The state vocational colleges are putting out a framework tender for about 400 arc-welding robots a year, for their training cells. I want us to bid with a six-axis welding arm of our own. The control cabinet comes from a partner, so this is about the arm only. It goes on pedestals the colleges already have, with four M16 anchors on a 240 mm square. Their torch brackets bolt to the ISO 9409-1-40-4-M6 pattern.

It must carry 6 kg, with the load's centre anywhere within 100 mm of the flange's centre, and reach 1,441 mm from the axis it turns on to the wrist. A 4 kg wire feeder rides on the arm as well. The whole arm has to turn at least 150° each way. I need 150°/s or more on each of the three main axes, 300°/s on each of the three wrist axes, and repeatability of ±0.1 mm. Keep it under 160 kg for their workshop hoists. Supply is 220 V and 3 kW. The cells are full of grinding dust and spatter, so IP54. Nothing may sag or drop when the power is cut, because students stand next to it.

Tenders like this are won on price and on repairs. Aim for 6,000 euros to build one, without the cabinet, and don't count on money for expensive tooling. The motors must be catalogue items that a college technician can change with hand tools. We're a general machine builder with a small crew. Our mill takes nothing longer than about 600 mm. Anything longer has to go on the router, which has a fast, light spindle and only takes small tools.

**Design reasoning**

**1. What 6 kg at full stretch asks of the shoulder**

The worst static case is the arm held out level, with the load 100 mm beyond the flange. I budget 27 kg for the upper arm, 16 for the elbow, 8 for the forearm and 2 for the wrist. Their centres lie about 0.26, 0.68, 1.11 and 1.36 m from the shoulder, the load's at 1.52 m and the feeder's at 0.75 m. The humps in the belt covers add 0.05 kg at 1.14 m. That sums to about 41.7 kg m, × 9.81 = 409 N m. One more kilogram in the forearm costs 11 N m, so weight matters most beyond the elbow.

**2. A plain chain of links, with the elbow drive at the elbow**

The links are 110 mm out from the waist, 625 mm of upper arm, 125 mm of offset and 695 mm of forearm: 110 + 625 + √(125² + 695²) = 1,441 mm.

The alternative is a parallel linkage with the elbow's drive on the turret. It would take 7.7 kg off the elbow, worth 7.7 × 0.625 × 9.81 = 47 N m. It adds rods and bearings to buy, and it limits the elbow, which here turns through 253°. The plain chain wins.

**3. Six drives, sized joint by joint**

Catalogue servos with brakes and absolute encoders drive bought reducers. J5's and J6's have the catalogue shaft of 25 mm. A flat belt cover would leave 16 mm for it and call for a special shaft, so each cover has a hump with room for 27 mm. J1 to J3 get cycloidal reducers, which take shock. The wrist gets strain-wave reducers, which are light and flat.

| Axis | Needed, N m | Motor × ratio, before losses | Axis rating, N m | Motor's top speed gives |
|---|---|---|---|---|
| J1 | 255 | 4.77 × 119 = 567 | 265 | 252°/s |
| J2 | 409 | 4.77 × 126 = 601 | 412 | 238°/s |
| J3 | 119 | 2.39 × 126 = 301 | 240 | 238°/s |
| J4 | 12 | 0.64 × 80.3 = 51 | 33 | 448°/s |
| J5 | 12 | 0.32 × 100 = 32 | 14 | 360°/s |
| J6 | 6 | 0.32 × 50 = 16 | 7 | 720°/s |

J1 carries no weight, so its figure is for starting: about 50 kg m² × 5.1 rad/s², which is 175°/s in 0.6 s. J2's brake holds 7.8 × 126 = 983 N m. J1 and J2 share one motor type, as do J5 and J6, which helps price and spares.

**4. Cables through the waist and the forearm**

A motor in line with J1 would block the middle. It stands beside the axis instead and drives a hollow reducer through 24 and 78 teeth. Six cables rise through a tube of 36 mm bore. They have 0.53 m to take 165°, or 311° a metre, and are rated for 360°.

At J2 and J3 two trunk cables leave clamps along the joint's own axis, so their loops are twisted more than bent. At J4 the wrist's leads pass a hollow sleeve, then lie in a loose coil inside the forearm.

**5. Iron up to the elbow, aluminium beyond it**

Base, turret and upper arm are ductile iron. It is cheap, and about 2.4 times as stiff as aluminium in the same outline. The upper arm is a hollow beam, 98 mm deep at its waist, with 7 mm walls. Its two side walls alone carry J2's peak of 1,029 N m at 1,029,000 / (91 × 7 × 53) = 30 MPa, so stiffness sets the section.

From the elbow to the wrist fork, the links are A356. Iron weighs 2.6 times as much, and J2 has no torque left to carry it.

All are sand castings. At 400 a year permanent dies don't fit the price, and milling from solid wastes most of the block. Sand asks for draft, cores with openings to hold them, and 3 mm or so of stock on milled faces.

**6. Joining an arm that won't fit on the mill**

The upper arm is 794 mm long, so it goes on the router. Every other piece is under 600 mm and fits the mill. The router's light spindle can't swing a boring head, so an end mill finishes the bores, with 0.08 mm of play. A turned steel plug in either hub centres the arm on the reducer. Friction under the screws carries the torque: nine M10 at 45 kN, 9 × 45 × 0.12 × 0.046 = 2.2 kN m, against J2's peak of 1.03. That preload takes screws of class 12.9, which the model doesn't name yet.

**7. A short hand**

Putting J6's motor in line behind the flange is the simplest layout. It adds 92 mm to the 90 mm hand, and the load alone would then ask 6 × 9.81 × 0.282 = 16.6 N m of J5, which has 14. Both wrist motors therefore lie across the fork, 155 and 230 mm behind the J5 axis, with a toothed belt on either side. A pair of mitre gears turns J6's drive through the corner. J5's motion turns J6 a little, and the controller corrects it.

**8. Stops that give way in the right place**

J1 to J4 have polyurethane buffers just past their ranges. J1's dog meets a steel tongue 12 mm thick and 36 mm high. At the peak of 662 N m it sees 5.4 kN on a 41.5 mm lever, or 226 N m. The edge of the section yields at that load, but the whole section bends only at about 290 N m. A full-speed overrun bends the tongue, and the block is replaced instead of the turret. J5 and J6 have no hard stops.

**9. Keeping grease in and dust out**

Lip seals run on the reducer cases of J1 to J3, on the two cable tubes and on two wrist shafts. Most static joints have O-rings, rubber gaskets or liquid gasket. Each reducer and the mitre gears have an inlet and an outlet for grease. The encoders' back-up cell is changed from outside.

**How it is made**

- Castings: sand-cast, milled, drilled and painted.
- Wrist body, trunnion, bevel carrier, bend cap, port cap, pulleys, shafts, tubes, plugs and tool flange: turned, then drilled or milled.
- Stop block: flame-cut from plate and milled.
- Four spur gears: hobbed, case-hardened and ground, as both pinions run at motor speed.
- Plates and brackets: laser-cut, and bent where needed.
- Gaskets: die-cut. Flat buffers: sawn from strip.
- Bought: motors, reducers, bearings, belts, mitre gears, seals, connectors, clamps, labels and screws.

**Order of assembly**

1. Screw the stop block to the base and the waist reducer under the turret. Lower the turret, and screw it from below.
2. Fit the waist tube, waist motor, shoulder reducer and shoulder motor.
3. Put both plugs in the upper arm, push it on the shoulder reducer, and tighten.
4. Build the elbow with its drive, and push it on the arm's second plug.
5. Add the neck with the roll reducer, the roll motor, the forearm tube and the sleeve.
6. Build the wrist in its fork on the bench, and screw the fork to the tube.
7. Fit the wrist motors, and tension the belts in their slotted plates.
8. Pull the cables in as the links go on, close the covers, grease, stick on the two warning labels, and zero the axes on their marks.

**Check against the brief**

- 6 kg within 100 mm of the flange's centre, plus a 4 kg feeder: to be tested. On the estimated masses J2 holds it at full stretch with only 3 of its 412 N m to spare, and 0.3 kg more in the forearm uses that up. The links must be weighed.
- Reach: met, 1,441 mm.
- Turn of the arm: met, ±165°.
- Speeds: met for each axis alone, at 175, 175, 185, 330, 360 and 600°/s. When J1 to J3 move together at long reach, the controller halves theirs to 88, 88 and 93°/s, under the 150 asked. Whether that will do is still to be asked of the colleges; if not, J1 and J4 need reducers with stronger bearings.
- ±0.1 mm: to be tested.
- Under 160 kg: not shown yet. The estimate of 145 kg leaves less than a tenth, so the arm has to be weighed.
- 220 V: met. 3 kW: to be tested on a welding cycle. J2 alone takes 409 × 3.05 = 1.25 kW at full speed, before losses.
- IP54: to be tested.
- No sagging without power: missed until the cabinet can hold the arm while the brakes close. Once closed they hold it, as every motor has one: at J2 to J6 they give 983, 504, 104, 35 and 17.5 N m, against the 409, 119, 12, 12 and 6 needed. How far the arm drops while they close is to be tested with the cabinet. Nothing may drop, so the cabinet must keep the motors holding on stored energy until the brakes have closed; how much it must store has to be worked out with the partner. J5 and J6 also rely on their belts. If one breaks, the hand or the torch can drop, so the belts' life and the interval for changing them have to be worked out.
- Catalogue motors, changed with hand tools: met, as the humps in the belt covers leave 27 mm for J5's and J6's shafts of 25 mm. The arm must be propped or hung from the hoist first: J2's and J3's brakes come off with their motors, and it would fall on the technician. A yellow label on the casting beside either motor says so, and stays there when the motor is changed. The hand or the torch can swing down when J4's, J5's or J6's motor comes off, so both must be propped too; no label says so yet. At J2 and J3 the cap and plug come off to reach the shaft's screw.
- Pedestal and torch bracket: met, four Ø18 holes on 240 mm and the ISO pattern.
- 6,000 euros: not costed. Sand castings, shared motors and bought reducers serve it, but quotes for them, and for the patterns of the nine castings, must show it before the bid.

Weak spots still open: the tilting moments on J1's and J4's bearings are estimated at 955 of 980 and 177 of 187 N m with a 5 kg feeder, so the feeder must not grow. Both must be worked out again from the weighed links, and if they come out over, the starts slowed or the bearings enlarged. The stops' behaviour in an overrun needs a test. The cable loops at the shoulder and the elbow stand outside the arm's outline, so their clearance in the cells has to be checked.

**An arm that can still drop before its brakes close**

The supply notes in the model that follows ask the cabinet to hold the arm until the brakes have closed, but they don't say yet how much energy it must store for that. This holds up the arm's release.

design.py (build123d, millimetres) builds the pieces and their assembly, and ends with product, the parts list, where each made piece names the folder of its shop programs. Its other words: bodies: what moves as one, the first standing still; joins: how the copies of a body hold; joints: a tree, each at 0 in the pose drawn; couples: gears, screws, belts and cables; cables: drawn only; order: each copy with the way it comes from, and how far; show: about six seconds of the product at work; stands: false if it is held, hung or bolted down; mounted: what a wall, door or bench holds; in_place: wound, tied or threaded where it sits; yearly: how many are made in a year; spec: the ratings, loads, sizes and flows of such a product; drives: what moves each axis; tools: tool points with their payload. Part 1 of 5:

FILE: design.py
"""Six-axis arc-welding arm, 6 kg payload, 1,441 mm reach."""

import math
from bisect import bisect
from functools import cache
from itertools import accumulate
from typing import NamedTuple

from build123d import *


X, Y, Z = Vector(1, 0, 0), Vector(0, 1, 0), Vector(0, 0, 1)

# ---------------------------------------------------------------- skeleton

SHOULDER_X, SHOULDER_Z = 110, 395
UPPER_ARM, OFFSET, FOREARM, HAND = 625, 125, 695, 90
LEAN, RISE = 38.5, 40.5
WAIST_RANGE, SHOULDER_RANGE, ELBOW_RANGE = [-165, 165], [LEAN - 75, LEAN + 135], [-85, 168]
OVERRUN = 1  # degrees from the end of a range to its buffer

WORLD = Location()
SHOULDER = Pos(SHOULDER_X, 0, SHOULDER_Z)
ARM = SHOULDER * Rot(0, -90 - LEAN, 0)  # x along the upper arm
ARM_END = ARM * Pos(UPPER_ARM, 0, 0)
ELBOW = ARM_END * Rot(0, 90 + LEAN - RISE, 0)  # on J3, x along the forearm
ROLL = ELBOW * Pos(0, 0, OFFSET)  # on J4
FORK = ROLL * Pos(FOREARM, 0, 0)  # on the wrist centre
WRIST = FORK * Rot(0, RISE, 0)  # x along J6

# ---------------------------------------------------------------- shop standards

STOCK, DRAFT, LEAD_IN, DRILL_POINT, JIG_DRILL_POINT = 3, 1.2, 0.5, 140, 118
PITCH = {3: 0.5, 4: 0.7, 5: 0.8, 6: 1, 8: 1.25, 10: 1.5, 16: 1.5, 20: 1.5, 25: 1.5}  # fine from M16, for the harness plugs
TAP_DRILL = {3: 2.5, 4: 3.3, 5: 4.2, 6: 5, 8: 6.8, 10: 8.5, 16: 14.5, 20: 18.5, 25: 23.5}
CLEARANCE = {3: 3.4, 4: 4.5, 5: 5.5, 6: 6.6, 8: 9, 10: 11}
COUNTERBORE = {3: 6, 4: 8, 5: 10, 6: 11, 8: 15, 10: 18}
HEAD = {3: 5.5, 4: 7, 5: 8.5, 6: 10, 8: 13, 10: 16}  # ISO 4762
HEX_KEY = {3: 2.5, 4: 3, 5: 4, 6: 5, 8: 6, 10: 8}
SLIP, WIDE_SLIP, TIGHT = 0.02, 0.08, 0.01  # play of a spigot in a bored register and in a milled one; interference of a bearing
SMALL_TIGHT = 0.006  # that of a miniature bearing on its ground shaft, m5
END_ROOM = 0.2  # behind one outer ring of each wrist shaft, so that its two bearings are not drawn against each other
EDGE_BREAK = 0.3  # the chamfer that the programs put on cut edges which a hand meets; it is not drawn
CORD, CORD_STEP = 2, 1.6  # O-rings, and the depth of their steps
FLANK_STOCK, MARK_WIDTH = 1.5, 3  # what is milled off the buffers' seats; zero marks


def facing(frame, way, x=0.0, y=0.0, z=0.0, across=None):
    """A place on a face of a link; its z points the way that the face looks."""
    return frame * Plane((x, y, z), x_dir=across or (Y if abs(way.X) == 1 else X), z_dir=way).location


def polar(radius, angle):
    return radius * math.cos(math.radians(angle)), radius * math.sin(math.radians(angle))


def ring(count, circle, start=0.0):
    return [polar(circle / 2, start + k * 360 / count) for k in range(count)]


def corners(width, height):
    return [(i * width / 2, j * height / 2) for i, j in ((1, 1), (-1, 1), (-1, -1), (1, -1))]


class Holes(NamedTuple):
    """Drilled holes, from the face at `at` downward."""

    name: str
    at: Location
    spots: list
    d: float
    depth: float
    thread: int = 0
    tap: float = 0
    sink: tuple = ()  # counterbore above the face: diameter, height
    through: bool = False
    reamed: bool = False
    point: float = DRILL_POINT
    mouth: float = 0  # a countersink of 90 degrees: its diameter at `at`


class Seat(NamedTuple):
    """A round bore or spot face that rises from its floor at `at`."""

    name: str
    at: Location
    d: float
    height: float
    fit: bool = False  # a register: finished, with a lead-in at its mouth
    spots: list = [(0, 0)]
    spigot: tuple = ()  # left standing in the middle: diameter, height
    lead: float | None = None

    @property
    def chamfer(self):
        return LEAD_IN * self.fit if self.lead is None else self.lead


class Flat(NamedTuple):
    """A milled face at `at`."""

    name: str
    at: Location
    length: float
    width: float
    height: float = 12
    corner: float = 10


class Track(NamedTuple):
    """A milled groove with round ends, on an arc about `at` and to either side of its x."""

    name: str
    at: Location
    radius: float
    angle: float  # from the middle to the centre of either end
    width: float
    height: float


class Screws(NamedTuple):
    """Cap screws whose heads bear at `at`, and which clamp `grip` millimetres."""

    name: str
    size: int
    length: int
    grip: float
    at: Location
    spots: list

    def places(self):
        return [self.at * Pos(*spot) for spot in self.spots]

    @property
    def title(self):
        return self.name.partition(",")[0]

    def clear(self, sink=0.0, depth=None):
        bore = (COUNTERBORE[self.size], sink) if sink else ()
        return Holes(self.title, self.at, self.spots, CLEARANCE[self.size], depth or self.grip, sink=bore, through=True)

    def tapped(self, through=0.0, deeper=0.0):
        return threads(self.title, self.at * Pos(0, 0, -self.grip), self.spots, self.size, self.length - self.grip + deeper, through)


def threads(name, at, spots, size, engaged, through=0.0):
    tap = through or math.ceil(2 * (engaged + 1.6 * PITCH[size])) / 2
    return Holes(name, at, spots, TAP_DRILL[size], through or tap + math.ceil(4 * PITCH[size]) / 2, size, tap, through=bool(through))


def dowels(name, at, spots, d, depth):
    return Holes(name, at, spots, d, depth, reamed=True)


def zero_mark(at, length, height):
    """One of the two grooves that stand in line when an axis is at zero."""
    return Flat("zero mark", at, length, MARK_WIDTH, height, MARK_WIDTH / 2)


class Round(NamedTuple):
    """A turned shape along z: rows of (diameter, from, to), outside and inside."""

    outer: list
    inner: list = []


class Gear(NamedTuple):
    module: float
    teeth: int
    start: float
    end: float

    @property
    def tip(self):
        return self.module * (self.teeth + 2)


class Motor(NamedTuple):
    """An AC servo: flange face at z = 0, shaft along +z, plugs toward +x."""

    name: str
    side: float
    flange: float
    length: float
    cap: tuple  # encoder cap: across, length
    pilot: tuple
    circle: float
    screw: int
    shaft: tuple  # diameter, end, shoulder
    plugs: tuple  # diameter, reach from the axis: power, then encoder
    key: tuple  # width, length, from z; no key: a flat
    grams: int
    angled: bool = False  # its socket is an elbow, with the mouth toward -y

    @property
    def bolts(self):
        return ring(4, self.circle, 45)


# ---------------------------------------------------------------- motors inside

BIG_MOTOR = Motor("AC servo motor 100 mm 1.5 kW 220 V 4.77 N m 5000 rpm, brake 24 V 7.8 N m, 23-bit absolute encoder, shaft seal", 100, 10, 138, (66, 40),
    (95, 3), 115, 8, (19, 55, 12), ((26, 90), (20, 84)), (6, 36, 15), 5900)
ELBOW_MOTOR = Motor("AC servo motor 80 mm 750 W 220 V 2.39 N m 5000 rpm, brake 24 V 4 N m, 23-bit absolute encoder, shaft seal", 80, 8, 138, (64, 40), (70, 3),
    90, 5, (19, 35, 8), ((22, 68), (16, 58)), (6, 22, 10), 3900)
ROLL_MOTOR = Motor("AC servo motor 60 mm 200 W 220 V 0.64 N m 6000 rpm, brake 24 V 1.3 N m, 23-bit absolute encoder, shaft seal", 60, 7, 78, (50, 20), (50, 3),
    70, 4, (11, 30, 5), ((14, 42),), (4, 20, 7), 1300)
WRIST_MOTOR = Motor("AC servo motor 40 mm 100 W 220 V 0.32 N m 6000 rpm, brake 24 V 0.35 N m, 23-bit absolute encoder, shaft 8 x 25 with flat", 40, 5, 74,
    (38, 18), (30, 2.5), 46, 3, (8, 25, 3.5), ((11, 27),), (), 550, angled=True)
SHAFT_FLAT = 0.5

# ---------------------------------------------------------------- base

FOOT, FOOT_THICK, FOOT_CORNER, ANCHORS, ANCHOR_HOLE, SPOT_DEPTH = 300, 18, 25, 240, 18, 1.6
BASE_PARTING, DRUM_R, DRUM_TOP_R, DRUM_TOP = 7, 128, 123, 146
STEP_R, STEP_TOP, COLLAR_R, COLLAR_TOP, COLLAR_BORE_R = 105, 160, 101, 198, 93
BOX_BACK, BOX_HALF, BOX_WALL, WINDOW_HALF, WINDOW_Z = -200, 68, 12, 46, (20, 130)
DRUM_ROOM_R, DECK_UNDER, DECK, WAIST_SEAL_Z, LEDGE = 111, 130, 150, 157, 167
FLOOR_PLATE, FLOOR_PLATE_Z, SHEET, THIN_SHEET = 246, 8, 4, 3
PLATE_SIZE, PLATE_Z = (132, 134), 77
GASKET, GASKET_SHEET = 0.8, 1  # as squeezed, as cut
BLOCK_X, BLOCK_SIZE, BLOCK_Z, BLOCK_PLATE = -167, (34, 84, 38), 148, 40
# The turret's dog meets a pad on either flank of the block's tongue. The tongue holds the drive's peak torque. In an overrun at full reach and
# speed (260 J with the rotor) it bends some 22 degrees at its root, which limits the force to about 24 kN; a bent block is replaced.
TONGUE_THICK, TONGUE_ROOT, TONGUE_TIP, TONGUE_LIFT, TONGUE_SLOT, TOE_SIZE = 12, -3, 58, 2, 14, (15, 18)
DOG_R, DOG_BOTTOM, DOG_ROOT_Z, DOG_FILLET = (108, 134), 168, 193, 5
WAIST_BUFFER, WAIST_BUFFER_THICK = (25, 18), 8
BLOCK_HOLE_Y, BLOCK_DOWEL_X, BLOCK_DOWEL, BLOCK_DOWEL_OUT = 31, 21, (12, 24), 10
BLOCK_DOWELS = [(BLOCK_DOWEL_X, side * BLOCK_HOLE_Y) for side in (-1, 1)]
BOX_BLEND, BOX_DRAFT = 16, 1.05
FOOT_RELIEF = (140, 2)  # between the four corners on which the foot stands: length, depth
WEEP_ANGLE, WEEP_Z, WEEP_D = -12, 188, 6

PLATE_AT = facing(WORLD, -X, BOX_BACK - GASKET - SHEET, 0, PLATE_Z)
POWER_SOCKET_AT, HOUSING_HEIGHT, HOOD_HEIGHT = PLATE_AT * Pos(0, 27, 0), 29, 40  # series B housings and hoods
SIGNAL_SOCKET_AT = PLATE_AT * Pos(6, -23, 0)
BOARD_SIZE, BOARD_THICK, BOARD_HOLES, STANDOFF = (46, 36), 1.6, (38, 28), (5.5, 8)
BOARD_PLUGS = {"J1": (-8, -11), "J2": (8, -11), "J3": (8, 11)}  # battery, stand-by battery, encoders
BOARD_AT = PLATE_AT * Pos(-24, -26, -SHEET - STANDOFF[1]) * Rot(180, 0, 0) * Rot(0, 0, 90)
BATTERY_AT, CELL = PLATE_AT * Pos(33, -33, 0), (14.5, 50.5)  # IEC AA, changed from outside
HOLDER_BACK, CAP_THREAD = -56, (16, -2, 6)  # diameter, from, to
EARTH_AT, EARTH_LUG = facing(WORLD, -Z, -47, 0, DECK_UNDER), (9, 1, 18)  # across, thick, reach
BASE_DRAIN_AT = facing(WORLD, Y, 0, STEP_R + 0.5, DECK + 3)
BLOCK_AT = Pos(BLOCK_X, 0, BLOCK_Z)
WAIST_BUFFERS = [facing(WORLD, side * Y, WAIST_BUFFER[0] / 2 - DOG_R[1], side * TONGUE_THICK / 2, DOG_BOTTOM + WAIST_BUFFER[1] / 2) for side in (-1, 1)]
DOG_FLANKS = [Rot(0, 0, -side * (WAIST_RANGE[1] + OVERRUN)) * at * Pos(0, 0, WAIST_BUFFER_THICK) for side, at in zip((-1, 1), WAIST_BUFFERS)]  # each lands flat on its pad
# The harness is plugged behind the connector plate, and comes out with it on its slack. Largest first, its plugs pass the waist tube
PLUG_PLATE, PLUG_PLATE_Y, PILLAR = (88, 74), 18, (7, 50)
PLUG_PLATE_AT = PLATE_AT * Pos(0, 0, -SHEET - PILLAR[1]) * Rot(0, 180, 0)
TRUNK_PLUG, MOTOR_PLUG, ENCODER_PLUG, PLUG_LENGTH = (28, 25), (22, 20), (15, 16), 40  # across the plug, thread of its socket
HARNESS_PLUGS = [(TRUNK_PLUG, 0, 27), (ENCODER_PLUG, 0, -6), (MOTOR_PLUG, 30, 27), (ENCODER_PLUG, 22, -6), (MOTOR_PLUG, -30, 27), (ENCODER_PLUG, -22, -6)]
FLOOR_PLATE_AT = facing(WORLD, -Z, z=FLOOR_PLATE_Z)

PLATE_SCREWS = Screws("Plate screw", 5, 12, SHEET + GASKET, PLATE_AT, [(y, z) for y in (-57, 57) for z in (-57, 0, 57)])
POWER_SOCKET_SCREWS = Screws("Power socket screw", 4, 8, 4, POWER_SOCKET_AT * Pos(0, 0, 4), corners(103, 32))  # size 16 B housing
SIGNAL_SOCKET_SCREWS = Screws("Signal socket screw", 3, 6, 3, SIGNAL_SOCKET_AT * Pos(0, 0, 3), corners(20, 20))  # M23 flange
BOARD_SCREWS = Screws("Board screw", 3, 6, BOARD_THICK, BOARD_AT * Pos(0, 0, BOARD_THICK), corners(*BOARD_HOLES))
BATTERY_SCREWS = SIGNAL_SOCKET_SCREWS._replace(name="Battery holder screw", at=BATTERY_AT * Pos(0, 0, 3))
EARTH_SCREW = Screws("Earth screw", 5, 8, EARTH_LUG[1], EARTH_AT * Pos(0, 0, EARTH_LUG[1]), [(0, 0)])
FLOOR_SCREWS = Screws("Floor screw", 4, 12, THIN_SHEET, FLOOR_PLATE_AT * Pos(0, 0, THIN_SHEET), ring(6, 234, 30))
BLOCK_SCREWS = Screws("Block screw", 8, 50, BLOCK_SIZE[2], BLOCK_AT * Pos(0, 0, BLOCK_SIZE[2]), [(0, -BLOCK_HOLE_Y), (0, BLOCK_HOLE_Y)])
PLUG_PLATE_SCREWS = Screws("Plug plate screw, thread lock", 4, 12, SHEET, PLUG_PLATE_AT * Pos(0, 0, SHEET), [(-38, 2), (38, 2), (0, 50)])
LOCATING_HOLES, LOCATING_D = corners(160, 264), 8

# ---------------------------------------------------------------- waist, J1

DISC_R, DISC_Z, DISC_TOP, DOME_R, DOME_TOP = 130, 200, 221, 110, 266
CHAMBER_R, CHAMBER_FLOOR, CHAMBER_ROOF = 95, 226, 252
PAD_Z, PAD_SIDE, PAD_THICK, PEDESTAL, PEDESTAL_LIP, NIPPLE_BOSS = 283, 104, 11, 96, (105, 9), 14
# Four M10 swivel eyes stand round the centre of mass, and their slings hang from a spreader, clear of the arm
LUG_X, LUG_SIZE, LUG_FACE, LUG_Z, EYE_SHANK = (-73, 48), (30, 21), 128, 213, (10, 17)  # DIN 580
WAIST_RATIO, BACKLASH = 36.57, 0.1
WAIST_PINION, CENTRE_GEAR = Gear(1.5, 24, 39, 55.5), Gear(1.5, 78, 0, 14)
WAIST_MOTOR_ANGLE, CENTRE_GEAR_Z = -100, 229
WAIST_MOTOR_XY = polar(WAIST_PINION.module * (WAIST_PINION.teeth + CENTRE_GEAR.teeth) / 2, WAIST_MOTOR_ANGLE)
SUN_D, SUN_BORE, SUN_KEY, SUN_BEARING, SUN_BEARING_Z = 55, 44, (5, 14, 0.5), (55, 72, 9), 245  # a small key, for the hollow shaft's wall
TUBE_D, TUBE_BORE, TUBE_TOP, LINER_BORE = 42, 36, 263, 34  # a motor's plug passes the bare bore beside the power trunk; the slit liner follows the harness
WAIST_GROMMET, GROMMET_Z = (TUBE_D + 4, 6), 264
WAIST_LEADS = [(12, 1, 10), (8, -11, 5), (8, 6, -11), (5, -6, -11), (8, 12, 1), (5, -1, -2)]  # diameter, x, y: the two trunks, then power and encoder of J1 and of J2
WAIST_SEAL, TUBE_SEAL, TUBE_SEAL_Z = (140, 160, 9), (TUBE_D, 55, 7), 255

WAIST_AT = facing(WORLD, -Z, z=DISC_Z)
WAIST_MOTOR_AT = facing(WORLD, -Z, *WAIST_MOTOR_XY, PAD_Z, across=-Y)
WAIST_ROTOR_AT = WAIST_MOTOR_AT * Rot(0, 0, -90 - WAIST_MOTOR_ANGLE + 180 / WAIST_PINION.teeth)
SUN_AT = Pos(0, 0, CENTRE_GEAR_Z) * Rot(0, 0, WAIST_MOTOR_ANGLE)
WAIST_TUBE_AT = Pos(0, 0, DECK_UNDER)
WAIST_PLUG_AT = facing(WORLD, -Y, WAIST_MOTOR_XY[0], WAIST_MOTOR_XY[1] - PEDESTAL / 2 - 2, 246)

WAIST_CASE = Round([(140, -8, 0), (181, 0, 22), (140, 22, 44)], [(112, -8, 0), (120.1, 0, 44)])
WAIST_OUTPUT = Round([(120, 0, 50)], [(SUN_D + 0.1, 0, 16), (58, 16, 50)])
WAIST_SUN = Round([(SUN_D, -43, -27), (62, -27, 0), (SUN_D, 0, 25)], [(SUN_BORE, -43, 25)])
CENTRE_GEAR_BLANK = Round([(CENTRE_GEAR.tip, 0, 14), (61, 14, 16)], [(SUN_D, 0, 16)])
WAIST_PINION_BLANK = Round([(31, 12, WAIST_PINION.start), (WAIST_PINION.tip, *WAIST_PINION[2:])], [(BIG_MOTOR.shaft[0], 12, WAIST_PINION.end)])
PINION_WASHER = Round([(22, WAIST_PINION.end, WAIST_PINION.end + 2)], [(6.6, WAIST_PINION.end, WAIST_PINION.end + 2)])
WAIST_TUBE = Round([(64, -4, 0), (TUBE_D - SLIP, 0, TUBE_TOP - DECK_UNDER)], [(TUBE_BORE, -4, TUBE_TOP - DECK_UNDER)])

WAIST_CASE_SCREWS = Screws("Waist case screw", 8, 35, 22, WAIST_AT * Pos(0, 0, 22), ring(12, 165, 15 - WAIST_MOTOR_ANGLE))
WAIST_OUTPUT_SCREWS = Screws("Waist output screw", 10, 35, DECK - DECK_UNDER, facing(WORLD, -Z, z=DECK_UNDER), ring(8, 94, 22.5))
WAIST_TUBE_SCREWS = Screws("Waist tube screw", 4, 12, 4, facing(WORLD, -Z, z=DECK_UNDER - 4), ring(4, 55))
WAIST_MOTOR_SCREWS = Screws("Waist motor screw", 8, 20, BIG_MOTOR.flange, WAIST_MOTOR_AT * Rot(180, 0, 0) * Pos(0, 0, BIG_MOTOR.flange), BIG_MOTOR.bolts)
PINION_SCREW = Screws("Pinion screw, thread lock", 6, 12, 2.5, WAIST_ROTOR_AT * Pos(0, 0, 57.5), [(0, 0)])

# ---------------------------------------------------------------- shoulder, J2

HEAD_R, HEAD_FRONT, HEAD_BACK, COLUMN_BACK, COLUMN_X, COLUMN_KNEE = 98, 12, 91, 64, (30, 98), 250
RECESS_R, RECESS_FLOOR, SHOULDER_PAD_Y, SHOULDER_PAD = 86, 26, -12, (122, 106)
GUSSET_CORNER, GUSSET_BACK, GATE_X = (19, 493, 22), 56, 70
BOSS_R, BOSS_ANGLES, BOSS_SIZE, BOSS_Y, BOSS_HOLES = 73, (-90, 0, 90), (30, 18), 16, 13
CLIP_TAB, CLIP_TAB_Y = (36, 10, 8), 55  # on top of the head, for a hose clip: width, height, thickness
SHOULDER_RATIO, SHOULDER_SEAT_Y, SHOULDER_WALL_Y, SHOULDER_FACE_Y = 126, 62, 38, 105
# The arm's dog squeezes a buffer end-on against either lug of the turret: about 40 kN in an overrun at full reach and speed (170 J)
SHOULDER_STOP_R, SHOULDER_STOP_ANGLE, SHOULDER_DOG = 111.5, -23, (22, 28, 68)  # the dog's depth, width and front
STOP_BUFFER, STOP_STUD, SHOULDER_LUG = (25, 25), (8, 10), (62, 125, 20)  # the lug's root, tip and width

SHOULDER_AT = facing(SHOULDER, Y, y=SHOULDER_SEAT_Y)
CLIP_TAB_AT = facing(SHOULDER, Y, 0, CLIP_TAB_Y, HEAD_R + CLIP_TAB[1] / 2 - 1)
SHOULDER_MOTOR_AT = facing(SHOULDER, Y, y=SHOULDER_PAD_Y, across=-Z)
SHOULDER_BUFFERS = [facing(SHOULDER * Rot(0, end - side * OVERRUN - 90 - LEAN - SHOULDER_STOP_ANGLE, 0), -side * Z, SHOULDER_STOP_R, HEAD_BACK - STOP_BUFFER[0] / 2,
    side * (SHOULDER_DOG[1] / 2 + STOP_BUFFER[1])) for end, side in zip(SHOULDER_RANGE, (1, -1))]
SHOULDER_CASE = Round([(135, -16, 0), (159, 0, 22), (135, 22, 40)], [(108, -16, -6), (118.1, -6, 40)])
SHOULDER_OUTPUT = Round([(118, -6, 43)], [(18, -6, 31), (40, 31, 43)])
SHOULDER_INPUT = Round([(30, 12.5, 60), (16, 60, 80)], [(BIG_MOTOR.shaft[0], 12.5, 55), (6.6, 55, 80)])
SHOULDER_SEAL = (135, 155, 8)

SHOULDER_CASE_SCREWS = Screws("Shoulder case screw", 6, 35, 22, SHOULDER_AT * Pos(0, 0, 22), ring(16, 147, 11.25))
SHOULDER_MOTOR_SCREWS = Screws("Shoulder motor screw", 8, 20, BIG_MOTOR.flange, SHOULDER_MOTOR_AT * Rot(180, 0, 0) * Pos(0, 0, BIG_MOTOR.flange), BIG_MOTOR.bolts)
SHOULDER_INPUT_SCREW = Screws("Shoulder input screw, thread lock", 6, 35, 25, SHOULDER_MOTOR_AT * Pos(0, 0, 80), [(0, 0)])
SHOULDER_PLUG_AT = facing(SHOULDER * Rot(0, -22.5, 0), X, HEAD_R - 1.5, 39)

# ---------------------------------------------------------------- upper arm

ARM_PARTING, ARM_WALL, ARM_EDGE, HUB_WALL = 118, 7, 9, 18
SHANK = [(20, 92, 96, 151), (80, 77, 96, 151), (140, 63, 96, 151), (222, 54, 95, 149), (330, 49, 93, 146), (440, 50, 91, 142), (530, 56, 90, 140), (615, 66, 90, 139)]  # x, half width, front, back
BIG_HUB, SMALL_HUB = (98, 93, 153), (71, 68, 141)  # radius, front, back
OPENINGS_X, OPENING_D = (223, 425), 49
SLOTS_X, SLOT_SIZE = (150, 500), (64, 34)  # the core's openings in the back
FIXTURE_HOLES = [(x, side * z) for x, z in ((-40, 76), (562, 44)) for side in (-1, 1)]  # they hold both hubs down for milling
MARK_R, MARK_ANGLE, MARK_Y = 128, 18, 86
BIG_MOUTH, SMALL_MOUTH, CAP_RIM = 118, 100, 11
ELBOW_FACE_Y, ELBOW_STOP_R, ELBOW_STOP_ANGLE, ELBOW_DOG = 80, 94, 188, (22, 18, 74)  # the dog's depth, width and front

BIG_CAP_AT, SMALL_CAP_AT = facing(ARM, Y, y=BIG_HUB[2] - SHEET), facing(ARM_END, Y, y=SMALL_HUB[2] - SHEET)
BIG_PLUG_AT, SMALL_PLUG_AT = facing(ARM, Y, y=SHOULDER_FACE_Y + HUB_WALL), facing(ARM_END, Y, y=ELBOW_FACE_Y + HUB_WALL)
ARM_EARTH_AT, EARTH_PAD = facing(ARM, Y, 534, 142, 30, across=-X), (28, 14)  # on bare metal
PLUG_D = 40
LOCATING_PLUG = Round([(PLUG_D - SLIP, -HUB_WALL - 8, 0), (62, 0, 5)], [(28, -HUB_WALL - 8, -2)])  # the arm's spigot in a reducer's output

SHOULDER_OUTPUT_SCREWS = Screws("Shoulder output screw", 10, 35, HUB_WALL, BIG_PLUG_AT, ring(9, 92, 20))
ELBOW_OUTPUT_SCREWS = Screws("Elbow output screw", 8, 30, HUB_WALL, SMALL_PLUG_AT, ring(9, 77, 20))
BIG_PLUG_SCREWS = Screws("Shoulder plug screw", 4, 12, 5, BIG_PLUG_AT * Pos(0, 0, 5), ring(3, 53))
SMALL_PLUG_SCREWS = BIG_PLUG_SCREWS._replace(name="Elbow plug screw", at=SMALL_PLUG_AT * Pos(0, 0, 5))
BIG_CAP_SCREWS = Screws("Shoulder cap screw", 4, 12, SHEET, BIG_CAP_AT * Pos(0, 0, SHEET), ring(6, BIG_MOUTH + CAP_RIM, 30))
SMALL_CAP_SCREWS = Screws("Elbow cap screw", 4, 12, SHEET, SMALL_CAP_AT * Pos(0, 0, SHEET), ring(6, SMALL_MOUTH + CAP_RIM, 30))
ARM_EARTH_SCREW = EARTH_SCREW._replace(name="Arm earth screw", at=ARM_EARTH_AT * Pos(0, 0, EARTH_LUG[1]))

# harness clamps and their brackets
TRUNKS = ((12, -6), (8, 8))  # power and signal: diameter, place across the clamp
CLAMP_SIZE, CLAMP_HOLES, CLAMP_AXIS = (20, 48, 21), [(0, -18), (0, 18)], 12
BRACKET_FOOT, BRACKET_RISE, BRACKET_TOP, BRACKET_WIDTH = 26, 30, 56, 40
BRACKET_AT = Pos(-44, 62, DOME_TOP + 2)
TURRET_CLAMP_AT = BRACKET_AT * Pos(30, 0, BRACKET_RISE) * Rot(0, 0, 90)
# A bracket on either hub holds the power trunk along the joint's own axis, so that its loop keeps its shape and is only twisted
FIXED_BEND, GUARD, LOOP_FOOT = 5 * TRUNKS[0][0], (30, 2.5, 0.8), 30  # a bend guard's length, and its wall at root and tip
LOOP_BRACKET_RISE = CLAMP_AXIS + FIXED_BEND + CLAMP_SIZE[0]
LOOP_BRACKETS = [at * Pos(CLAMP_AXIS, -TRUNKS[0][1], SHEET) for at in (BIG_CAP_AT * Rot(0, 0, 180), SMALL_CAP_AT)]
BIG_CLAMP_AT, SMALL_CLAMP_AT = (facing(at, -X, z=LOOP_BRACKET_RISE - CLAMP_SIZE[0] / 2, across=Z) for at in LOOP_BRACKETS)
BIG_BRACKET_SCREWS, SMALL_BRACKET_SCREWS = (Screws(f"{name} bracket screw, thread lock", 4, 10, SHEET, at * Pos(LOOP_FOOT - 7, 0, SHEET), [(0, -15), (0, 15)])
    for name, at in zip(("Shoulder", "Elbow"), LOOP_BRACKETS))
ARM_CLAMP_X, ARM_CLAMP_Y = 312, 149
ARM_CLAMP_AT = facing(ARM, Y, ARM_CLAMP_X, ARM_CLAMP_Y)
ARM_CLAMP_SCREWS = Screws("Arm clamp screw", 4, 30, CLAMP_SIZE[2], ARM_CLAMP_AT * Pos(0, 0, CLAMP_SIZE[2]), CLAMP_HOLES)
BRACKET_SCREWS = Screws("Bracket screw, thread lock", 5, 10, SHEET, BRACKET_AT * Pos(-18, 0, SHEET), [(0, -11), (0, 11)])
TURRET_CLAMP_SCREWS, BIG_CLAMP_SCREWS, SMALL_CLAMP_SCREWS = (Screws(f"{name} clamp screw", 4, 25, CLAMP_SIZE[2], at * Pos(0, 0, CLAMP_SIZE[2]), CLAMP_HOLES)
    for name, at in (("Turret", TURRET_CLAMP_AT), ("Shoulder", BIG_CLAMP_AT), ("Elbow", SMALL_CLAMP_AT)))

# ---------------------------------------------------------------- elbow, J3

ELBOW_WALL, NECK_X, BULKHEAD_X = 6, 130, 115
ELBOW_ROWS = [(-90, 8, 142, -56, 56, 3.6), (-45, -4, 178, -67, 67, 3.8), (-10, 0, 202, -70, 70, 3.9), (30, 0, 209, -72, 72, 4), (80, 6, 209, -72, 72, 4),
    (110, 22, 209, -72, 72, 4), (NECK_X + 8, 46, 209, -72, 72, 4)]  # x, bottom, top, sides, fullness
ELBOW_TAIL, COVER_STOCK, LEAD_WINDOW, LEAD_WINDOW_ANGLE = 16, 2.5, (24, 28, 6), 26
ELBOW_LEADS, LEAD_WAY = ((7, -5), (5, 5)), (-1, -0.9, 0)  # J3's two cables in that window: diameter, place across it; their heading
RING_R, RING_FRONT, RING_BACK, POCKET_R, POCKET_FLOOR = 80, -60, 66, 74, -33
ELBOW_PAD_Y, ELBOW_PAD = -50, 92
ELBOW_RATIO, ELBOW_SEAT_Y, ELBOW_WALL_Y = 126, 40, -23
ELBOW_LUG, ELBOW_LUG_Y = (64, 106, 20), 83  # root, tip and width; back
RIM_HAUNCH, LUG_HAUNCH = (94, 46), (112, 24, 28)  # metal inside the far wall, round the ring's rim and under each lug: radius, from y, width
ELBOW_BUFFER, ELBOW_BUFFER_THICK = (24, 11), 12  # a pad on either lug, for the arm's dog: about 16 kN in an overrun (37 J)
PORT_X, PORT_D, PORT_BORE, PORT_Y = 24, 54, 32, -78
SIDE_PAD, SIDE_PAD_AT, SIDE_PAD_Y = (34, 24), (70, 96), -82
TAIL_PAD, TAIL_PAD_AT = (22, 14, 68), (-82, 43)
FEEDER_X, FEEDER_Y, FEEDER_TOP, FEEDER_WIDTH = (62, 102), 28, 217, 16  # rails for a wire feeder of 5 kg at most
COVER_ORIGIN, COVER_SLOPE, COVER_SEAT, COVER_LEDGE = (-29, 0, 131), 50, 7, -78
# A flange inside either wall joins the cover's bosses to the ring, and feeds them as the casting freezes: its inner edge (x, y, radius) and its depth
COVER_FLANGE, COVER_FLANGE_DEPTH = [(-84, 28), (-56, 44, 40), (-10, 51, 40), (64, 51, 20), (88, 39)], 14
EAR_X, EAR_SIZE = 91, (16, 104, 16)  # the two top screws stand in ears of housing and cover: length, width over both, depth
NOTCHES = [(x, side * y, side * angle) for x, y, angle in ((-68, 47, 125), (-38, 58, 100), (39, 61, 85), (EAR_X, 44, 20)) for side in (-1, 1)]  # the cover's screws, and the way that each notch opens

ELBOW_AT = facing(ELBOW, Y, y=ELBOW_SEAT_Y)
ELBOW_MOTOR_AT = facing(ELBOW, Y, y=ELBOW_PAD_Y)
ELBOW_BUFFERS = [facing(ELBOW * Rot(0, end - side * OVERRUN - 90 - LEAN + RISE - ELBOW_STOP_ANGLE, 0), -side * Z, ELBOW_STOP_R, ELBOW_LUG_Y - ELBOW_BUFFER[1] / 2,
    side * (ELBOW_DOG[1] / 2 + ELBOW_BUFFER_THICK)) for end, side in zip(ELBOW_RANGE, (1, -1))]
ELBOW_CASE = Round([(113, -18, 0), (133, 0, 20), (113, 20, 37)], [(86, -18, -8), (94.1, -8, 37)])
ELBOW_OUTPUT = Round([(94, -8, 40)], [(18, -8, 28), (40, 28, 40)])
ELBOW_INPUT = Round([(30, 8.5, 42), (16, 42, 95)], [(ELBOW_MOTOR.shaft[0], 8.5, 35), (5.5, 35, 95)])
ELBOW_SEAL = (113, 125, 7)
COVER_PLANE = Plane(COVER_ORIGIN, x_dir=(math.cos(math.radians(COVER_SLOPE)), 0, math.sin(math.radians(COVER_SLOPE))), y_dir=Y)
COVER_AT = ELBOW * COVER_PLANE.location
PORT_AT = facing(ROLL, -Y, PORT_X, PORT_Y)
PORT_CAP = Round([(PORT_BORE - 0.2, -3, 0), (PORT_D, 0, 5)])
LEAD_WINDOW_AT = facing(Rot(0, -LEAD_WINDOW_ANGLE, 0), X, POCKET_R - 1, -43)
ELBOW_PLUG_AT = facing(ELBOW * Rot(0, 135, 0), X, RING_R, 0)
ELBOW_SOCKET_AT = facing(ELBOW, Y, 78, 75, 118, across=Z)
EARTH_WIRE = 3.6
HOOD_GLANDS = [(TRUNKS[0][0], 2), (TRUNKS[1][0], 23), (EARTH_WIRE, -18)]  # the cable's diameter, and its place along the hood

ELBOW_CASE_SCREWS = Screws("Elbow case screw", 5, 30, 20, ELBOW_AT * Pos(0, 0, 20), ring(16, 123, 11.25))
ELBOW_MOTOR_SCREWS = Screws("Elbow motor screw", 5, 20, ELBOW_MOTOR.flange, ELBOW_MOTOR_AT * Rot(180, 0, 0) * Pos(0, 0, ELBOW_MOTOR.flange), ELBOW_MOTOR.bolts)
ELBOW_INPUT_SCREW = Screws("Elbow input screw, thread lock", 5, 70, 60, ELBOW_MOTOR_AT * Pos(0, 0, 95), [(0, 0)])
ELBOW_COVER_SCREWS = Screws("Elbow cover screw", 4, 16, COVER_SEAT, COVER_AT * Pos(0, 0, COVER_SEAT), [notch[:2] for notch in NOTCHES])
PORT_SCREWS = Screws("Port screw", 3, 8, 2, PORT_AT * Pos(0, 0, 2), ring(8, 45))
ELBOW_SOCKET_SCREWS = Screws("Elbow socket screw", 4, 12, 4, ELBOW_SOCKET_AT * Pos(0, 0, 4), corners(83, 32))  # size 10 B housing

# ---------------------------------------------------------------- forearm roll, J4

NECK_END, NECK_R, NECK_RECESS, NECK_RECESS_X = 190, (70, 66), 123, 184.5
ZERO_LUG, ZERO_LUG_Y, NECK_PAD, NECK_PAD_AT = (15, 16), -71, (38, 22), (171, -42)
ROLL_RATIO, ROLL_SEAT_X, ROLL_FACE_X = 50, 160, 194
# The tab of a ring behind the forearm meets a pin in the neck. The ring's own two pins each stand between two buffers in a track of the forearm
# tube: in an overrun at full speed and load (11 J) the forearm runs on for 16 degrees, against 95 N m at most
ROLL_STOP_R, ROLL_STOP_PIN, ROLL_STOP_OUT = 55, (8, 20), 5.5
STOP_RING, STOP_TAB, RING_PIN = (70.4, 100, 6), (60, 9), (8, 14)  # bore, outside, thickness; the tab's reach and width
ROLL_BUFFER, ROLL_BUFFER_NIP, TRACK_R, TRACK_SIZE = (8, 34), 0.2, 43, (10, 9)
ROLL_PINION, ROLL_GEAR = Gear(1, 33, 18, 28), Gear(1, 53, 0, 8)
ROLL_MOTOR_Z, ROLL_GEAR_X = ROLL_PINION.module * (ROLL_PINION.teeth + ROLL_GEAR.teeth) / 2, 134
PINION_ROOM, ROLL_REGISTER = ROLL_PINION.tip + 4, ROLL_MOTOR.pilot[1] + 1  # the motor's register is stepped down, which leaves the neck a sealing land of 7.5
ROLL_KEY = (4, 14, 0.5)  # a small key, for the hollow shaft's wall
SLEEVE_D, SLEEVE_BORE = 20, 17.5  # a wrist motor's plug passes the bore beside the other motor's lead; the slit liner follows them
SLEEVE_LINER_BORE, SLEEVE_LINER_OUT = 15.5, 3  # it stands out at both ends, so that no lead touches metal
SLEEVE_SEAL = (SLEEVE_D, 30, 7)

ROLL_AT = facing(ROLL, X, ROLL_SEAT_X)
ROLL_MOTOR_AT = facing(ROLL, X, BULKHEAD_X, 0, ROLL_MOTOR_Z, across=-Z)
ROLL_ROTOR_AT = ROLL_MOTOR_AT * Rot(0, 0, 180)
ROLL_INPUT_AT = facing(ROLL, X, ROLL_GEAR_X, across=Z)
ROLL_CASE = Round([(74, -10, 0), (90, 0, 20)], [(30.1, -10, -4), (52, -4, 12), (70.1, 12, 20)])
ROLL_OUTPUT = Round([(51.9, -3, 12.5), (70, 12.5, 34)], [(50.1, -3, 12), (30.1, 12, 26), (22, 26, 34)])
ROLL_INPUT = Round([(30, 0, 23), (50, 23, 37), (30, 37, 51)], [(21, 0, 51)])
ROLL_GEAR_BLANK = Round([(ROLL_GEAR.tip, 0, 8), (43, 8, 15)], [(30, 0, 15)])
ROLL_PINION_BLANK = Round([(23, 5, ROLL_PINION.start), (ROLL_PINION.tip, ROLL_PINION.start, ROLL_PINION.end)], [(ROLL_MOTOR.shaft[0], 5, ROLL_PINION.end)])

NECK_SCREWS = Screws("Neck screw", 6, 55, 46, facing(ROLL, X, NECK_X + 46), [polar(55, a) for a in (48, 132, 195, 245, 295, 345)])
NECK_DOWELS_AT, NECK_DOWELS, DOWEL = facing(ROLL, X, NECK_X), [polar(56, 10), polar(56, 220)], (6, 14)
ROLL_CASE_SCREWS = Screws("Roll case screw", 3, 25, 20, ROLL_AT * Pos(0, 0, 20), ring(12, 83, 15))
ROLL_MOTOR_SCREWS = Screws("Roll motor screw", 4, 16, ROLL_MOTOR.flange, ROLL_MOTOR_AT * Rot(180, 0, 0) * Pos(0, 0, ROLL_MOTOR.flange), ROLL_MOTOR.bolts)
NECK_PORT_X = 149
NECK_PLUG_AT, NECK_DRAIN_AT = facing(ROLL, -Z, NECK_PORT_X, 0, 2 - NECK_R[0]), facing(ROLL, Y, NECK_PORT_X, NECK_R[0] - 1.5)
FIXED_STOP_AT = facing(ROLL, X, NECK_RECESS_X, 0, -ROLL_STOP_R)
PINION_SET_AT, GEAR_SET_AT = facing(WORLD, X, 11, 0, 12), facing(WORLD, X, 20.5, 0, 11.5)

# ---------------------------------------------------------------- forearm

TUBE_X, TUBE_END_X, TUBE_WALL, TUBE_FLANGE, TUBE_WEB = 191, 392, 6, 12, 16
SIDE, SIDE_FLAT, FACET, HALF_HEIGHT = 65, 28, 29, 49  # flat side: how far out, half its height; slope of the facets
TUBE_ROWS = [(TUBE_X - STOCK, 65), (240, 60), (320, HALF_HEIGHT), (TUBE_END_X + STOCK, HALF_HEIGHT)]  # x, half height
TUBE_SWELL = [(64, TUBE_X - 8), (64.5, TUBE_X + 2), (72, 208), (78, 240), (80, TUBE_END_X + 8)]  # radius, x
FORK_SPIGOT, EYES_X, EYES_APART = (84, 4), (325, -50), 24
FORK_GROMMET, FORK_LEADS = (40, 6), [(6, -11, 8), (6, -2, 12)]  # diameter, y, z of the cables of J5 and J6

STOP_RING_AT = facing(ROLL, X, TUBE_X - STOP_RING[2], across=Z)
RING_PINS, TRACKS = ring(2, 2 * TRACK_R, 90), [facing(ROLL, -X, TUBE_X + TRACK_SIZE[1], across=way) for way in (-Y, Y)]
ROLL_SLEEVE_AT = facing(ROLL, X, ROLL_FACE_X + TUBE_FLANGE)
ROLL_SLEEVE = Round([(SLEEVE_D - SLIP, -90, 0), (40, 0, 3)], [(SLEEVE_BORE, -90, 3)])
ROLL_OUTPUT_SCREWS = Screws("Roll output screw", 5, 20, TUBE_FLANGE, ROLL_SLEEVE_AT, ring(8, 57, 22.5))
SLEEVE_SCREWS = Screws("Sleeve screw", 3, 8, 3, ROLL_SLEEVE_AT * Pos(0, 0, 3), ring(4, 31))
FORK_WEB, FORK_SCREW_Y, FORK_SCREW_Z, SPLAY = 12.5, 43.5, 30, 12  # each pair leans out, so that a straight driver reaches it from the open side
FORK_SCREWS = [Screws("Fork screw", 6, 25, FORK_WEB / math.cos(math.radians(SPLAY)), facing(ROLL * Pos(TUBE_END_X + FORK_WEB, side * FORK_SCREW_Y) * Rot(0, 0, side * SPLAY), X),
    [(0, -FORK_SCREW_Z), (0, FORK_SCREW_Z)]) for side in (-1, 1)]
FORK_DOWEL_AT, FORK_DOWEL = facing(ROLL, X, TUBE_END_X), [(22, 42)]

FORK_BACK, FORK_SIDE, FORK_WALL, FORK_ROOT, FORK_GAP = TUBE_END_X - FOREARM, 50, 6, -88, 38
CHEEK_R, CHEEK_Y, CHEEK_FILLET, BELT_ROOM_R, BELT_ROOM_Y = 45, 28, 2.5, 37, 44
COVER_RIM, COVER_WALL, COVER_SCREW_R, COVER_PITCH = 3, 3, 43, 74
SHAFT_ROOM = (20, 2)  # in a hump of either cover, over the end of a motor's shaft: width, and clearance above the shaft
COVER_SPOTS = [(-k * COVER_PITCH, side * COVER_SCREW_R) for k in range(5) for side in (-1, 1)] + [(COVER_SCREW_R, 0), (-4 * COVER_PITCH, 0)]

NEAR_AT, FAR_AT = facing(FORK, -Y, y=-FORK_SIDE), facing(FORK, Y, y=FORK_SIDE)
NEAR_COVER_SCREWS = Screws("Near cover screw", 4, 10, GASKET + COVER_RIM, NEAR_AT * Pos(0, 0, GASKET + COVER_RIM), COVER_SPOTS)
FAR_COVER_SCREWS = NEAR_COVER_SCREWS._replace(name="Far cover screw", at=FAR_AT * Pos(0, 0, GASKET + COVER_RIM))

# ---------------------------------------------------------------- wrist, J5 and J6

BELT_PITCH, BELT_WIDTH, BELT_BACK, BELT_Y, PULLEY_TEETH, PULLEY_D, GROOVE = 5, 9, 1.7, 50, 18, 27.5, (3, 2.1)  # HTD 5M
BEND_BELT, TWIST_BELT = 400, 550
BEND_MOTOR_X, TWIST_MOTOR_X = (-(belt - PULLEY_TEETH * BELT_PITCH) / 2 for belt in (BEND_BELT, TWIST_BELT))
MOTOR_PLATE, MOTOR_PLATE_Y, PLATE_SLOTS, SLOT_TRAVEL = (46, 70), 46, (24, 59), 4
BEND_RATIO, TWIST_RATIO, BEND_SEAT_Y, BEND_FACE_Y = 100, 50, -37, -19
NOSE_D, NOSE_END, WRIST_HALF, WRIST_SWING_R = 72, 65, 26, CHEEK_R + 3
SPINDLE, SMALL_BEARING, SPINDLE_BEARINGS, END_BEARING, SIDE_BEARING, SIDE_BEARING_Y = 8, (8, 19, 6), (19, 40), (5, 13, 4), (50, 65, 7), 36
MITRE, MITRE_FACE, MITRE_HUB = Gear(1, 20, 7.5, 19), 4.5, 16
# A lip seal on each input shaft keeps the grease from the belts. J5's reducer, the mitre gears and J6's reducer each have two plugs:
# grease goes in at one until it comes out at the other
BEND_SEAL, BEND_SEAL_END, TRUNNION_SEAL, TRUNNION_SEAL_END = (SPINDLE, 14, 4), 50.5, (10, 16, 4), 30
CAP_END, BEND_PULLEY_HUB = BEND_SEAL_END + 1, BEND_SEAL_END + 1.5
BEND_PLUG, BEND_PLUG_CIRCLE, GEAR_PORT_X, TWIST_PORT_X, TWIST_PORT_ANGLE = (4, 5), 37, 5, 50, 45

BEND_AT, BEND_AXIS = facing(FORK, Y, y=BEND_SEAT_Y), facing(FORK, -Y)
CROSS_AXIS, TWIST_AXIS = facing(WRIST, Y), facing(WRIST, X)
BEND_MOTOR_AT, TWIST_MOTOR_AT = facing(FORK, -Y, BEND_MOTOR_X, -MOTOR_PLATE_Y, across=-X), facing(FORK, Y, TWIST_MOTOR_X, MOTOR_PLATE_Y)
TWIST_AT, FLANGE_AT = facing(WRIST, X, NOSE_END), facing(WRIST, X, HAND)
GEAR_PORTS, TWIST_PORTS = ([facing(WRIST * Rot(side * angle, 0, 0), Y, x, NOSE_D / 2) for side in (-1, 1)] for x, angle in ((GEAR_PORT_X, 90), (TWIST_PORT_X, TWIST_PORT_ANGLE)))

BEND_CASE = Round([(76, -6, 0), (62, 0, 15)], [(44.1, -6, 15)])
# the outer rings of the bend shaft's bearings slide in the reducer's output and in the cap, H7
BEND_OUTPUT = Round([(44, 0, 18)], [(42.1, 0, 10), (END_BEARING[1], 10, 14), (10, 14, 16)])
BEND_INPUT = Round([(42, 28, 34.5), (15, 34.5, 39.5), (11, 39.5, 40)], [(SPINDLE, 28, 40)])
BEND_CAP = Round([(44.1 - SLIP, 40, 43), (76, 43, 45), (62, 45, 48), (18, 48, CAP_END)],
    [(SMALL_BEARING[1], 40, 46 + END_ROOM), (BEND_SEAL[1], 46 + END_ROOM, BEND_SEAL_END), (10, BEND_SEAL_END, CAP_END)])
BEND_SHAFT = Round([(END_BEARING[0] + SMALL_TIGHT, 22.5, 27), (SPINDLE - SLIP, 27, 40), (SPINDLE + SMALL_TIGHT, 40, CAP_END), (SPINDLE - SLIP, CAP_END, 60)])
TWIST_CASE = Round([(54, -9, 0), (70, 0, 12)], [(44, -9, 5), (50.1, 5, 12)])
TWIST_OUTPUT = Round([(43.9, -8, 5.5), (50, 5.5, 15)], [(42.1, -8, 5), (0, 5, 12), (25, 12, 15)])
HUB_END = 60.5  # past the shaft's end, so that the end screw clamps the hub against the bearing
TWIST_INPUT = Round([(11, 46, 57), (42, 57, 66)], [(SPINDLE, 46, HUB_END), (13, HUB_END, 66)])
GENERATOR_WASHER = Round([(12, HUB_END, HUB_END + 1)], [(4.3, HUB_END, HUB_END + 1)])
TOOL_FLANGE = Round([(25 - SLIP, -12, -10), (50, -10, 0)], [(25, -6.5, 0)])  # ISO 9409-1-40-4-M6
BEARING_BORES = [(SMALL_BEARING[1] - TIGHT, 19, 25), (16, 25, 40 - END_ROOM), (SMALL_BEARING[1] - TIGHT, 40 - END_ROOM, 46)]
TRUNNION = Round([(32 - SLIP, 19, WRIST_HALF), (SIDE_BEARING[0] + TIGHT, WRIST_HALF, 43), (54, 43, 46)],
    [BEARING_BORES[0], (TRUNNION_SEAL[1], 25, TRUNNION_SEAL_END), (14, TRUNNION_SEAL_END, 40 - END_ROOM), BEARING_BORES[2]])
BEVEL_CARRIER = Round([(26 - SLIP, 19, 42), (44, 42, 46)], BEARING_BORES)
BEVEL_SHAFT = Round([(SPINDLE - SLIP, MITRE.start, 19), (SPINDLE + SMALL_TIGHT, 19, 25), (TRUNNION_SEAL[0] + SMALL_TIGHT, 25, 40),
    (SPINDLE + SMALL_TIGHT, 40, 46), (SPINDLE - SLIP, 46, 60)])
DRIVEN_PULLEY = Round([(11, 46, 48.5), (32, 48.5, 49.5), (PULLEY_D, 49.5, 59.5)], [(SPINDLE, 46, 59.5)])
BEND_PULLEY = Round(DRIVEN_PULLEY.outer[1:], [(19, 48.5, BEND_PULLEY_HUB), (SPINDLE, BEND_PULLEY_HUB, 59.5)])  # hollow, over the boss of the cap's seal
MOTOR_PULLEY = Round([(PULLEY_D, 3.5, 13.5), (32, 13.5, 14.5)], [(SPINDLE, 3.5, 14.5)])
BEND_FLATS, BEVEL_FLATS = [(27, 40), (BEND_PULLEY_HUB, 60)], [(MITRE.start, 18.5), (46.5, 60)]
SET_SCREW = (3, 4)
SET_R = SPINDLE / 2 - SHAFT_FLAT + SET_SCREW[1]
BEND_SET_AT, DRIVEN_SET_AT, MOTOR_SET_AT, MITRE_SET_AT, GENERATOR_SET_AT = (facing(WORLD, X, SET_R, 0, z)
    for z in (BEND_PULLEY_HUB + 3.5, BELT_Y + BELT_WIDTH / 2, BELT_Y + BELT_WIDTH / 2 - MOTOR_PLATE_Y, 15, 37))
TWIST_SHAFT_AT = TWIST_AXIS * Rot(0, 0, 180 / MITRE.teeth)

BEND_CASE_SCREWS = Screws("Bend case screw", 3, 14, 8, facing(FORK, -Y, y=BEND_SEAT_Y - 8), ring(10, 69, 18))
BEND_OUTPUT_SCREWS = Screws("Bend output screw", 4, 10, 4, facing(WRIST, Y, y=BEND_FACE_Y + 4), ring(6, 24, 30))
TRUNNION_SCREWS = Screws("Trunnion screw", 3, 20, 14, CROSS_AXIS * Pos(0, 0, 40), ring(4, 40, 45))
CARRIER_SCREWS = Screws("Carrier screw", 3, 10, 4, TWIST_AXIS * Pos(0, 0, 46), ring(4, 35, 45))
TWIST_CASE_SCREWS = Screws("Twist case screw", 3, 20, 12, TWIST_AT * Pos(0, 0, 12), ring(8, 62, 22.5))
GENERATOR_SCREW = Screws("Generator screw, thread lock", 4, 10, 1.5, TWIST_SHAFT_AT * Pos(0, 0, HUB_END + 1), [(0, 0)])
FLANGE_SCREWS = Screws("Flange screw", 3, 12, 6.5, FLANGE_AT * Pos(0, 0, -3.5), ring(8, 40, 22.5))

BEND_MOTOR_SCREWS = Screws("Bend motor screw", 3, 8, WRIST_MOTOR.flange, BEND_MOTOR_AT * Rot(180, 0, 0) * Pos(0, 0, WRIST_MOTOR.flange), WRIST_MOTOR.bolts)
TWIST_MOTOR_SCREWS = BEND_MOTOR_SCREWS._replace(name="Twist motor screw", at=TWIST_MOTOR_AT * Rot(180, 0, 0) * Pos(0, 0, WRIST_MOTOR.flange))
BEND_PLATE_SCREWS = Screws("Bend plate screw, thread lock", 4, 12, THIN_SHEET, BEND_MOTOR_AT * Pos(0, 0, THIN_SHEET), corners(*PLATE_SLOTS))
TWIST_PLATE_SCREWS = BEND_PLATE_SCREWS._replace(name="Twist plate screw, thread lock", at=TWIST_MOTOR_AT * Pos(0, 0, THIN_SHEET))

# ================================================================ modelling helpers


def outline(points):
    """A closed sketch through the points; a third number rounds that corner."""
    if sum(a[0] * b[1] - b[0] * a[1] for a, b in zip(points, [*points[1:], points[0]])) < 0:
        points = points[::-1]
    with BuildSketch() as sketch:
        Polygon(*(p[:2] for p in points), align=None)
        for p in points:
            if len(p) > 2:
                fillet(sketch.vertices().sort_by_distance((*p[:2], 0))[0], p[2])
    return sketch.sketch


def rectangle(width, height, radius, x=0.0, y=0.0):
    if 2 * radius >= height:
        return Pos(x, y) * slot(width, height)
    return outline([(x + u, y + v, radius) for u, v in corners(width, height)])


def slot(length, width):
    with BuildSketch() as sketch:
        SlotOverall(length, width)
    return sketch.sketch


def disc(d):
    with BuildSketch() as sketch:
        Circle(d / 2)
    return sketch.sketch


def spin(points, at=WORLD, mode=Mode.ADD):
    """Revolves (radius, z) points about the z of `at`."""
    return revolve(at * (Plane.XZ * outline(points)), Axis(at.position, Plane(at).z_dir), mode=mode)


def rise(sketch, at, height, draft=DRAFT, mode=Mode.ADD):
    """Extrudes a sketch from `at`, up or down, narrowing by the draft."""
    with BuildPart() as prism:
        extrude(sketch, abs(height), taper=draft)
    add(at * (prism.part if height > 0 else prism.part.mirror(Plane.XY)), mode=mode)


def flank(rows, inside=False, lead=LEAD_IN):
    """The (radius, z) line of rows of diameters, with a lead-in on each edge that stands out."""
    way, points = -1 if inside else 1, []
    for k, (d, start, end) in enumerate(rows):
        for z, other, along in ((start, rows[k - 1] if k else None, 1), (end, rows[k + 1] if k + 1 < len(rows) else None, -1)):
            proud = way * (d - other[0]) / 2 if other else 2 * lead
            size = min(lead, (end - start) / 4) if proud >= 2 * lead else 0
            points += [(d / 2 - way * size, z), (d / 2, z + along * size)][::along] if size else [(d / 2, z)]
    return points


def section_of(shape, lead=LEAD_IN):
    """Half the section of a Round."""
    start, end = shape.outer[0][1], shape.outer[-1][2]
    inner = shape.inner
    if inner and inner[0][1] > start:
        inner = [(0, start, inner[0][1]), *inner]
    if inner and inner[-1][2] < end:
        inner = [*inner, (0, inner[-1][2], end)]
    line = [(0, z) if r <= lead else (r, z) for r, z in flank(inner, True, lead)] if inner else [(0, start), (0, end)]
    axis = [k for k, (r, z) in enumerate(line) if r == 0]
    line = [p for k, p in enumerate(line) if k not in axis[1:-1]]
    return flank(shape.outer, lead=lead) + line[::-1]


def tool_of(feature):
    """What a feature takes away at one spot, in its own place."""
    with BuildPart() as tool:
        if isinstance(feature, Flat):
            extrude(rectangle(feature.length, feature.width, feature.corner), feature.height)
        elif isinstance(feature, Track):
            with BuildSketch():
                with BuildLine(mode=Mode.PRIVATE) as middle:
                    CenterArc((0, 0), feature.radius, -feature.angle, 2 * feature.angle)
                SlotArc(middle.edge(), feature.width)
            extrude(amount=feature.height, dir=Z)
        elif isinstance(feature, Seat):
            r, top = feature.d / 2, feature.height
            floor = [(0, feature.spigot[1]), *flank([(feature.spigot[0], -2, feature.spigot[1])])[:1:-1], (feature.spigot[0] / 2, 0)] if feature.spigot else [(0, 0)]
            mouth = [(r, top - feature.chamfer), (r + feature.chamfer, top)] if feature.chamfer else [(r, top)]
            spin([*floor, (r, 0), *mouth, (0, top)])
        else:
            r, over = (feature.thread or feature.d) / 2, 1.5
            head = [(0, feature.sink[1]), (feature.sink[0] / 2, feature.sink[1]), (feature.sink[0] / 2, 0), (r, 0)] if feature.sink else [(0, over), (r, over)]
            if feature.mouth:
                head = [(0, over), (feature.mouth / 2 + over, over), (r, r - feature.mouth / 2)]
            if feature.through:
                spin([*head, (r, -feature.depth - over), (0, -feature.depth - over)])
            else:
                core = [(r, -feature.tap), (feature.d / 2, -feature.tap)] if feature.thread else []
                spin([*head, *core, (feature.d / 2, -feature.depth), (0, -feature.depth - feature.d / 2 / math.tan(math.radians(feature.point / 2)))])
    return tool.part


def machine(features, place=WORLD):
    """Cuts the features out of the part in hand, which sits at `place` in the robot."""
    for feature in features:
        at, tool = place.inverse() * feature.at, tool_of(feature)
        add([at * Pos(*spot) * tool for spot in getattr(feature, "spots", [(0, 0)])], mode=Mode.SUBTRACT)


def machined(blank, features, place=WORLD):
    with BuildPart() as piece:
        add(blank)
        machine(features, place)
    return piece.part


def turned(shape, features=(), place=WORLD, lead=LEAD_IN):
    with BuildPart() as piece:
        spin(section_of(shape, lead))
        machine(features, place)
    return piece.part


def keyway(d, width, start, end):
    """DIN 6885 keyway in a hub, toward +x."""
    with Locations((0, 0, start)):
        Box(keyway_reach(d, width), width, end - start, align=(Align.MIN, Align.CENTER, Align.MIN), mode=Mode.SUBTRACT)


def keyway_reach(d, width):
    return d / 2 + width / 2 - 0.2


def key_at(d, width, length, start):
    """Where a DIN 6885 A key lies in its shaft."""
    return Plane((d / 2 - width / 2 - 0.5, 0, start + length / 2), x_dir=Z, z_dir=X).location


def keyseat(d, width, length, start):
    extrude(key_at(d, width, length, start) * slot(length, width), width + 2, mode=Mode.SUBTRACT)


def shaft_flat(start, end):
    with Locations((SPINDLE / 2 - SHAFT_FLAT, 0, start)):
        Box(2, SPINDLE, end - start, align=(Align.MIN, Align.CENTER, Align.MIN), mode=Mode.SUBTRACT)


def teeth_of(gear):
    """Involute teeth of 20 degrees, the first toward +x."""
    pitch, pressure = gear.module * gear.teeth / 2, math.radians(20)
    base, root, tip = pitch * math.cos(pressure), pitch - 1.25 * gear.module, gear.tip / 2

    def half(r):
        angle = math.acos(min(base / r, 1))
        return math.degrees((math.pi * gear.module - BACKLASH) / 4 / pitch + math.tan(pressure) - pressure - math.tan(angle) + angle)

    low, step = max(root, base), 360 / gear.teeth
    with BuildSketch() as sketch:
        with BuildLine():
            for k in range(gear.teeth):
                for side in (-1, 1):
                    ThreePointArc(*(polar(r, k * step + side * half(r)) for r in (low, (low + tip) / 2, tip)))
                    if low > root:
                        Line(*(polar(r, k * step + side * half(r)) for r in (root, low)))
                Line(polar(tip + 0.0, k * step - half(tip)), polar(tip, k * step + half(tip)))
                Line(polar(root, k * step + half(root)), polar(root, (k + 1) * step - half(root)))
        make_face()
    return sketch.sketch


def section(x, y0, y1, z0, z1, n, slope):
    """A full, round-cornered outline across X; both halves lean in from z = 0 by the slope."""
    y, half, edges = (y0 + y1) / 2, (y1 - y0) / 2, []
    for high in (z1, z0):
        lean = min(slope * abs(high), 0.6 * half)
        turns = [k * math.pi / 400 for k in range(401)]
        lift = [abs(math.sin(t)) ** (2 / n) if 0 < k < 400 else 0 for k, t in enumerate(turns)]
        fine = [Vector(x, y + (half - lean * r) * math.copysign(abs(math.cos(t)) ** (2 / n), math.cos(t)), high * r) for t, r in zip(turns, lift)]
        run = [0, *accumulate((b - a).length for a, b in zip(fine, fine[1:]))]
        spots = [(bisect(run, s := run[-1] * k / 12) - 1, s) for k in range(1, 12)]
        points = [fine[0], *(fine[i] + (fine[i + 1] - fine[i]) * ((s - run[i]) / (run[i + 1] - run[i])) for i, s in spots), fine[-1]]
        ways = [Vector(0, -lean, way * high).normalized() * (run[-1] / 12) for way in (1, -1)]
        edges.append(Edge.make_spline(points, ways, parameters=list(range(13)), scale=False))
    return Wire(edges)
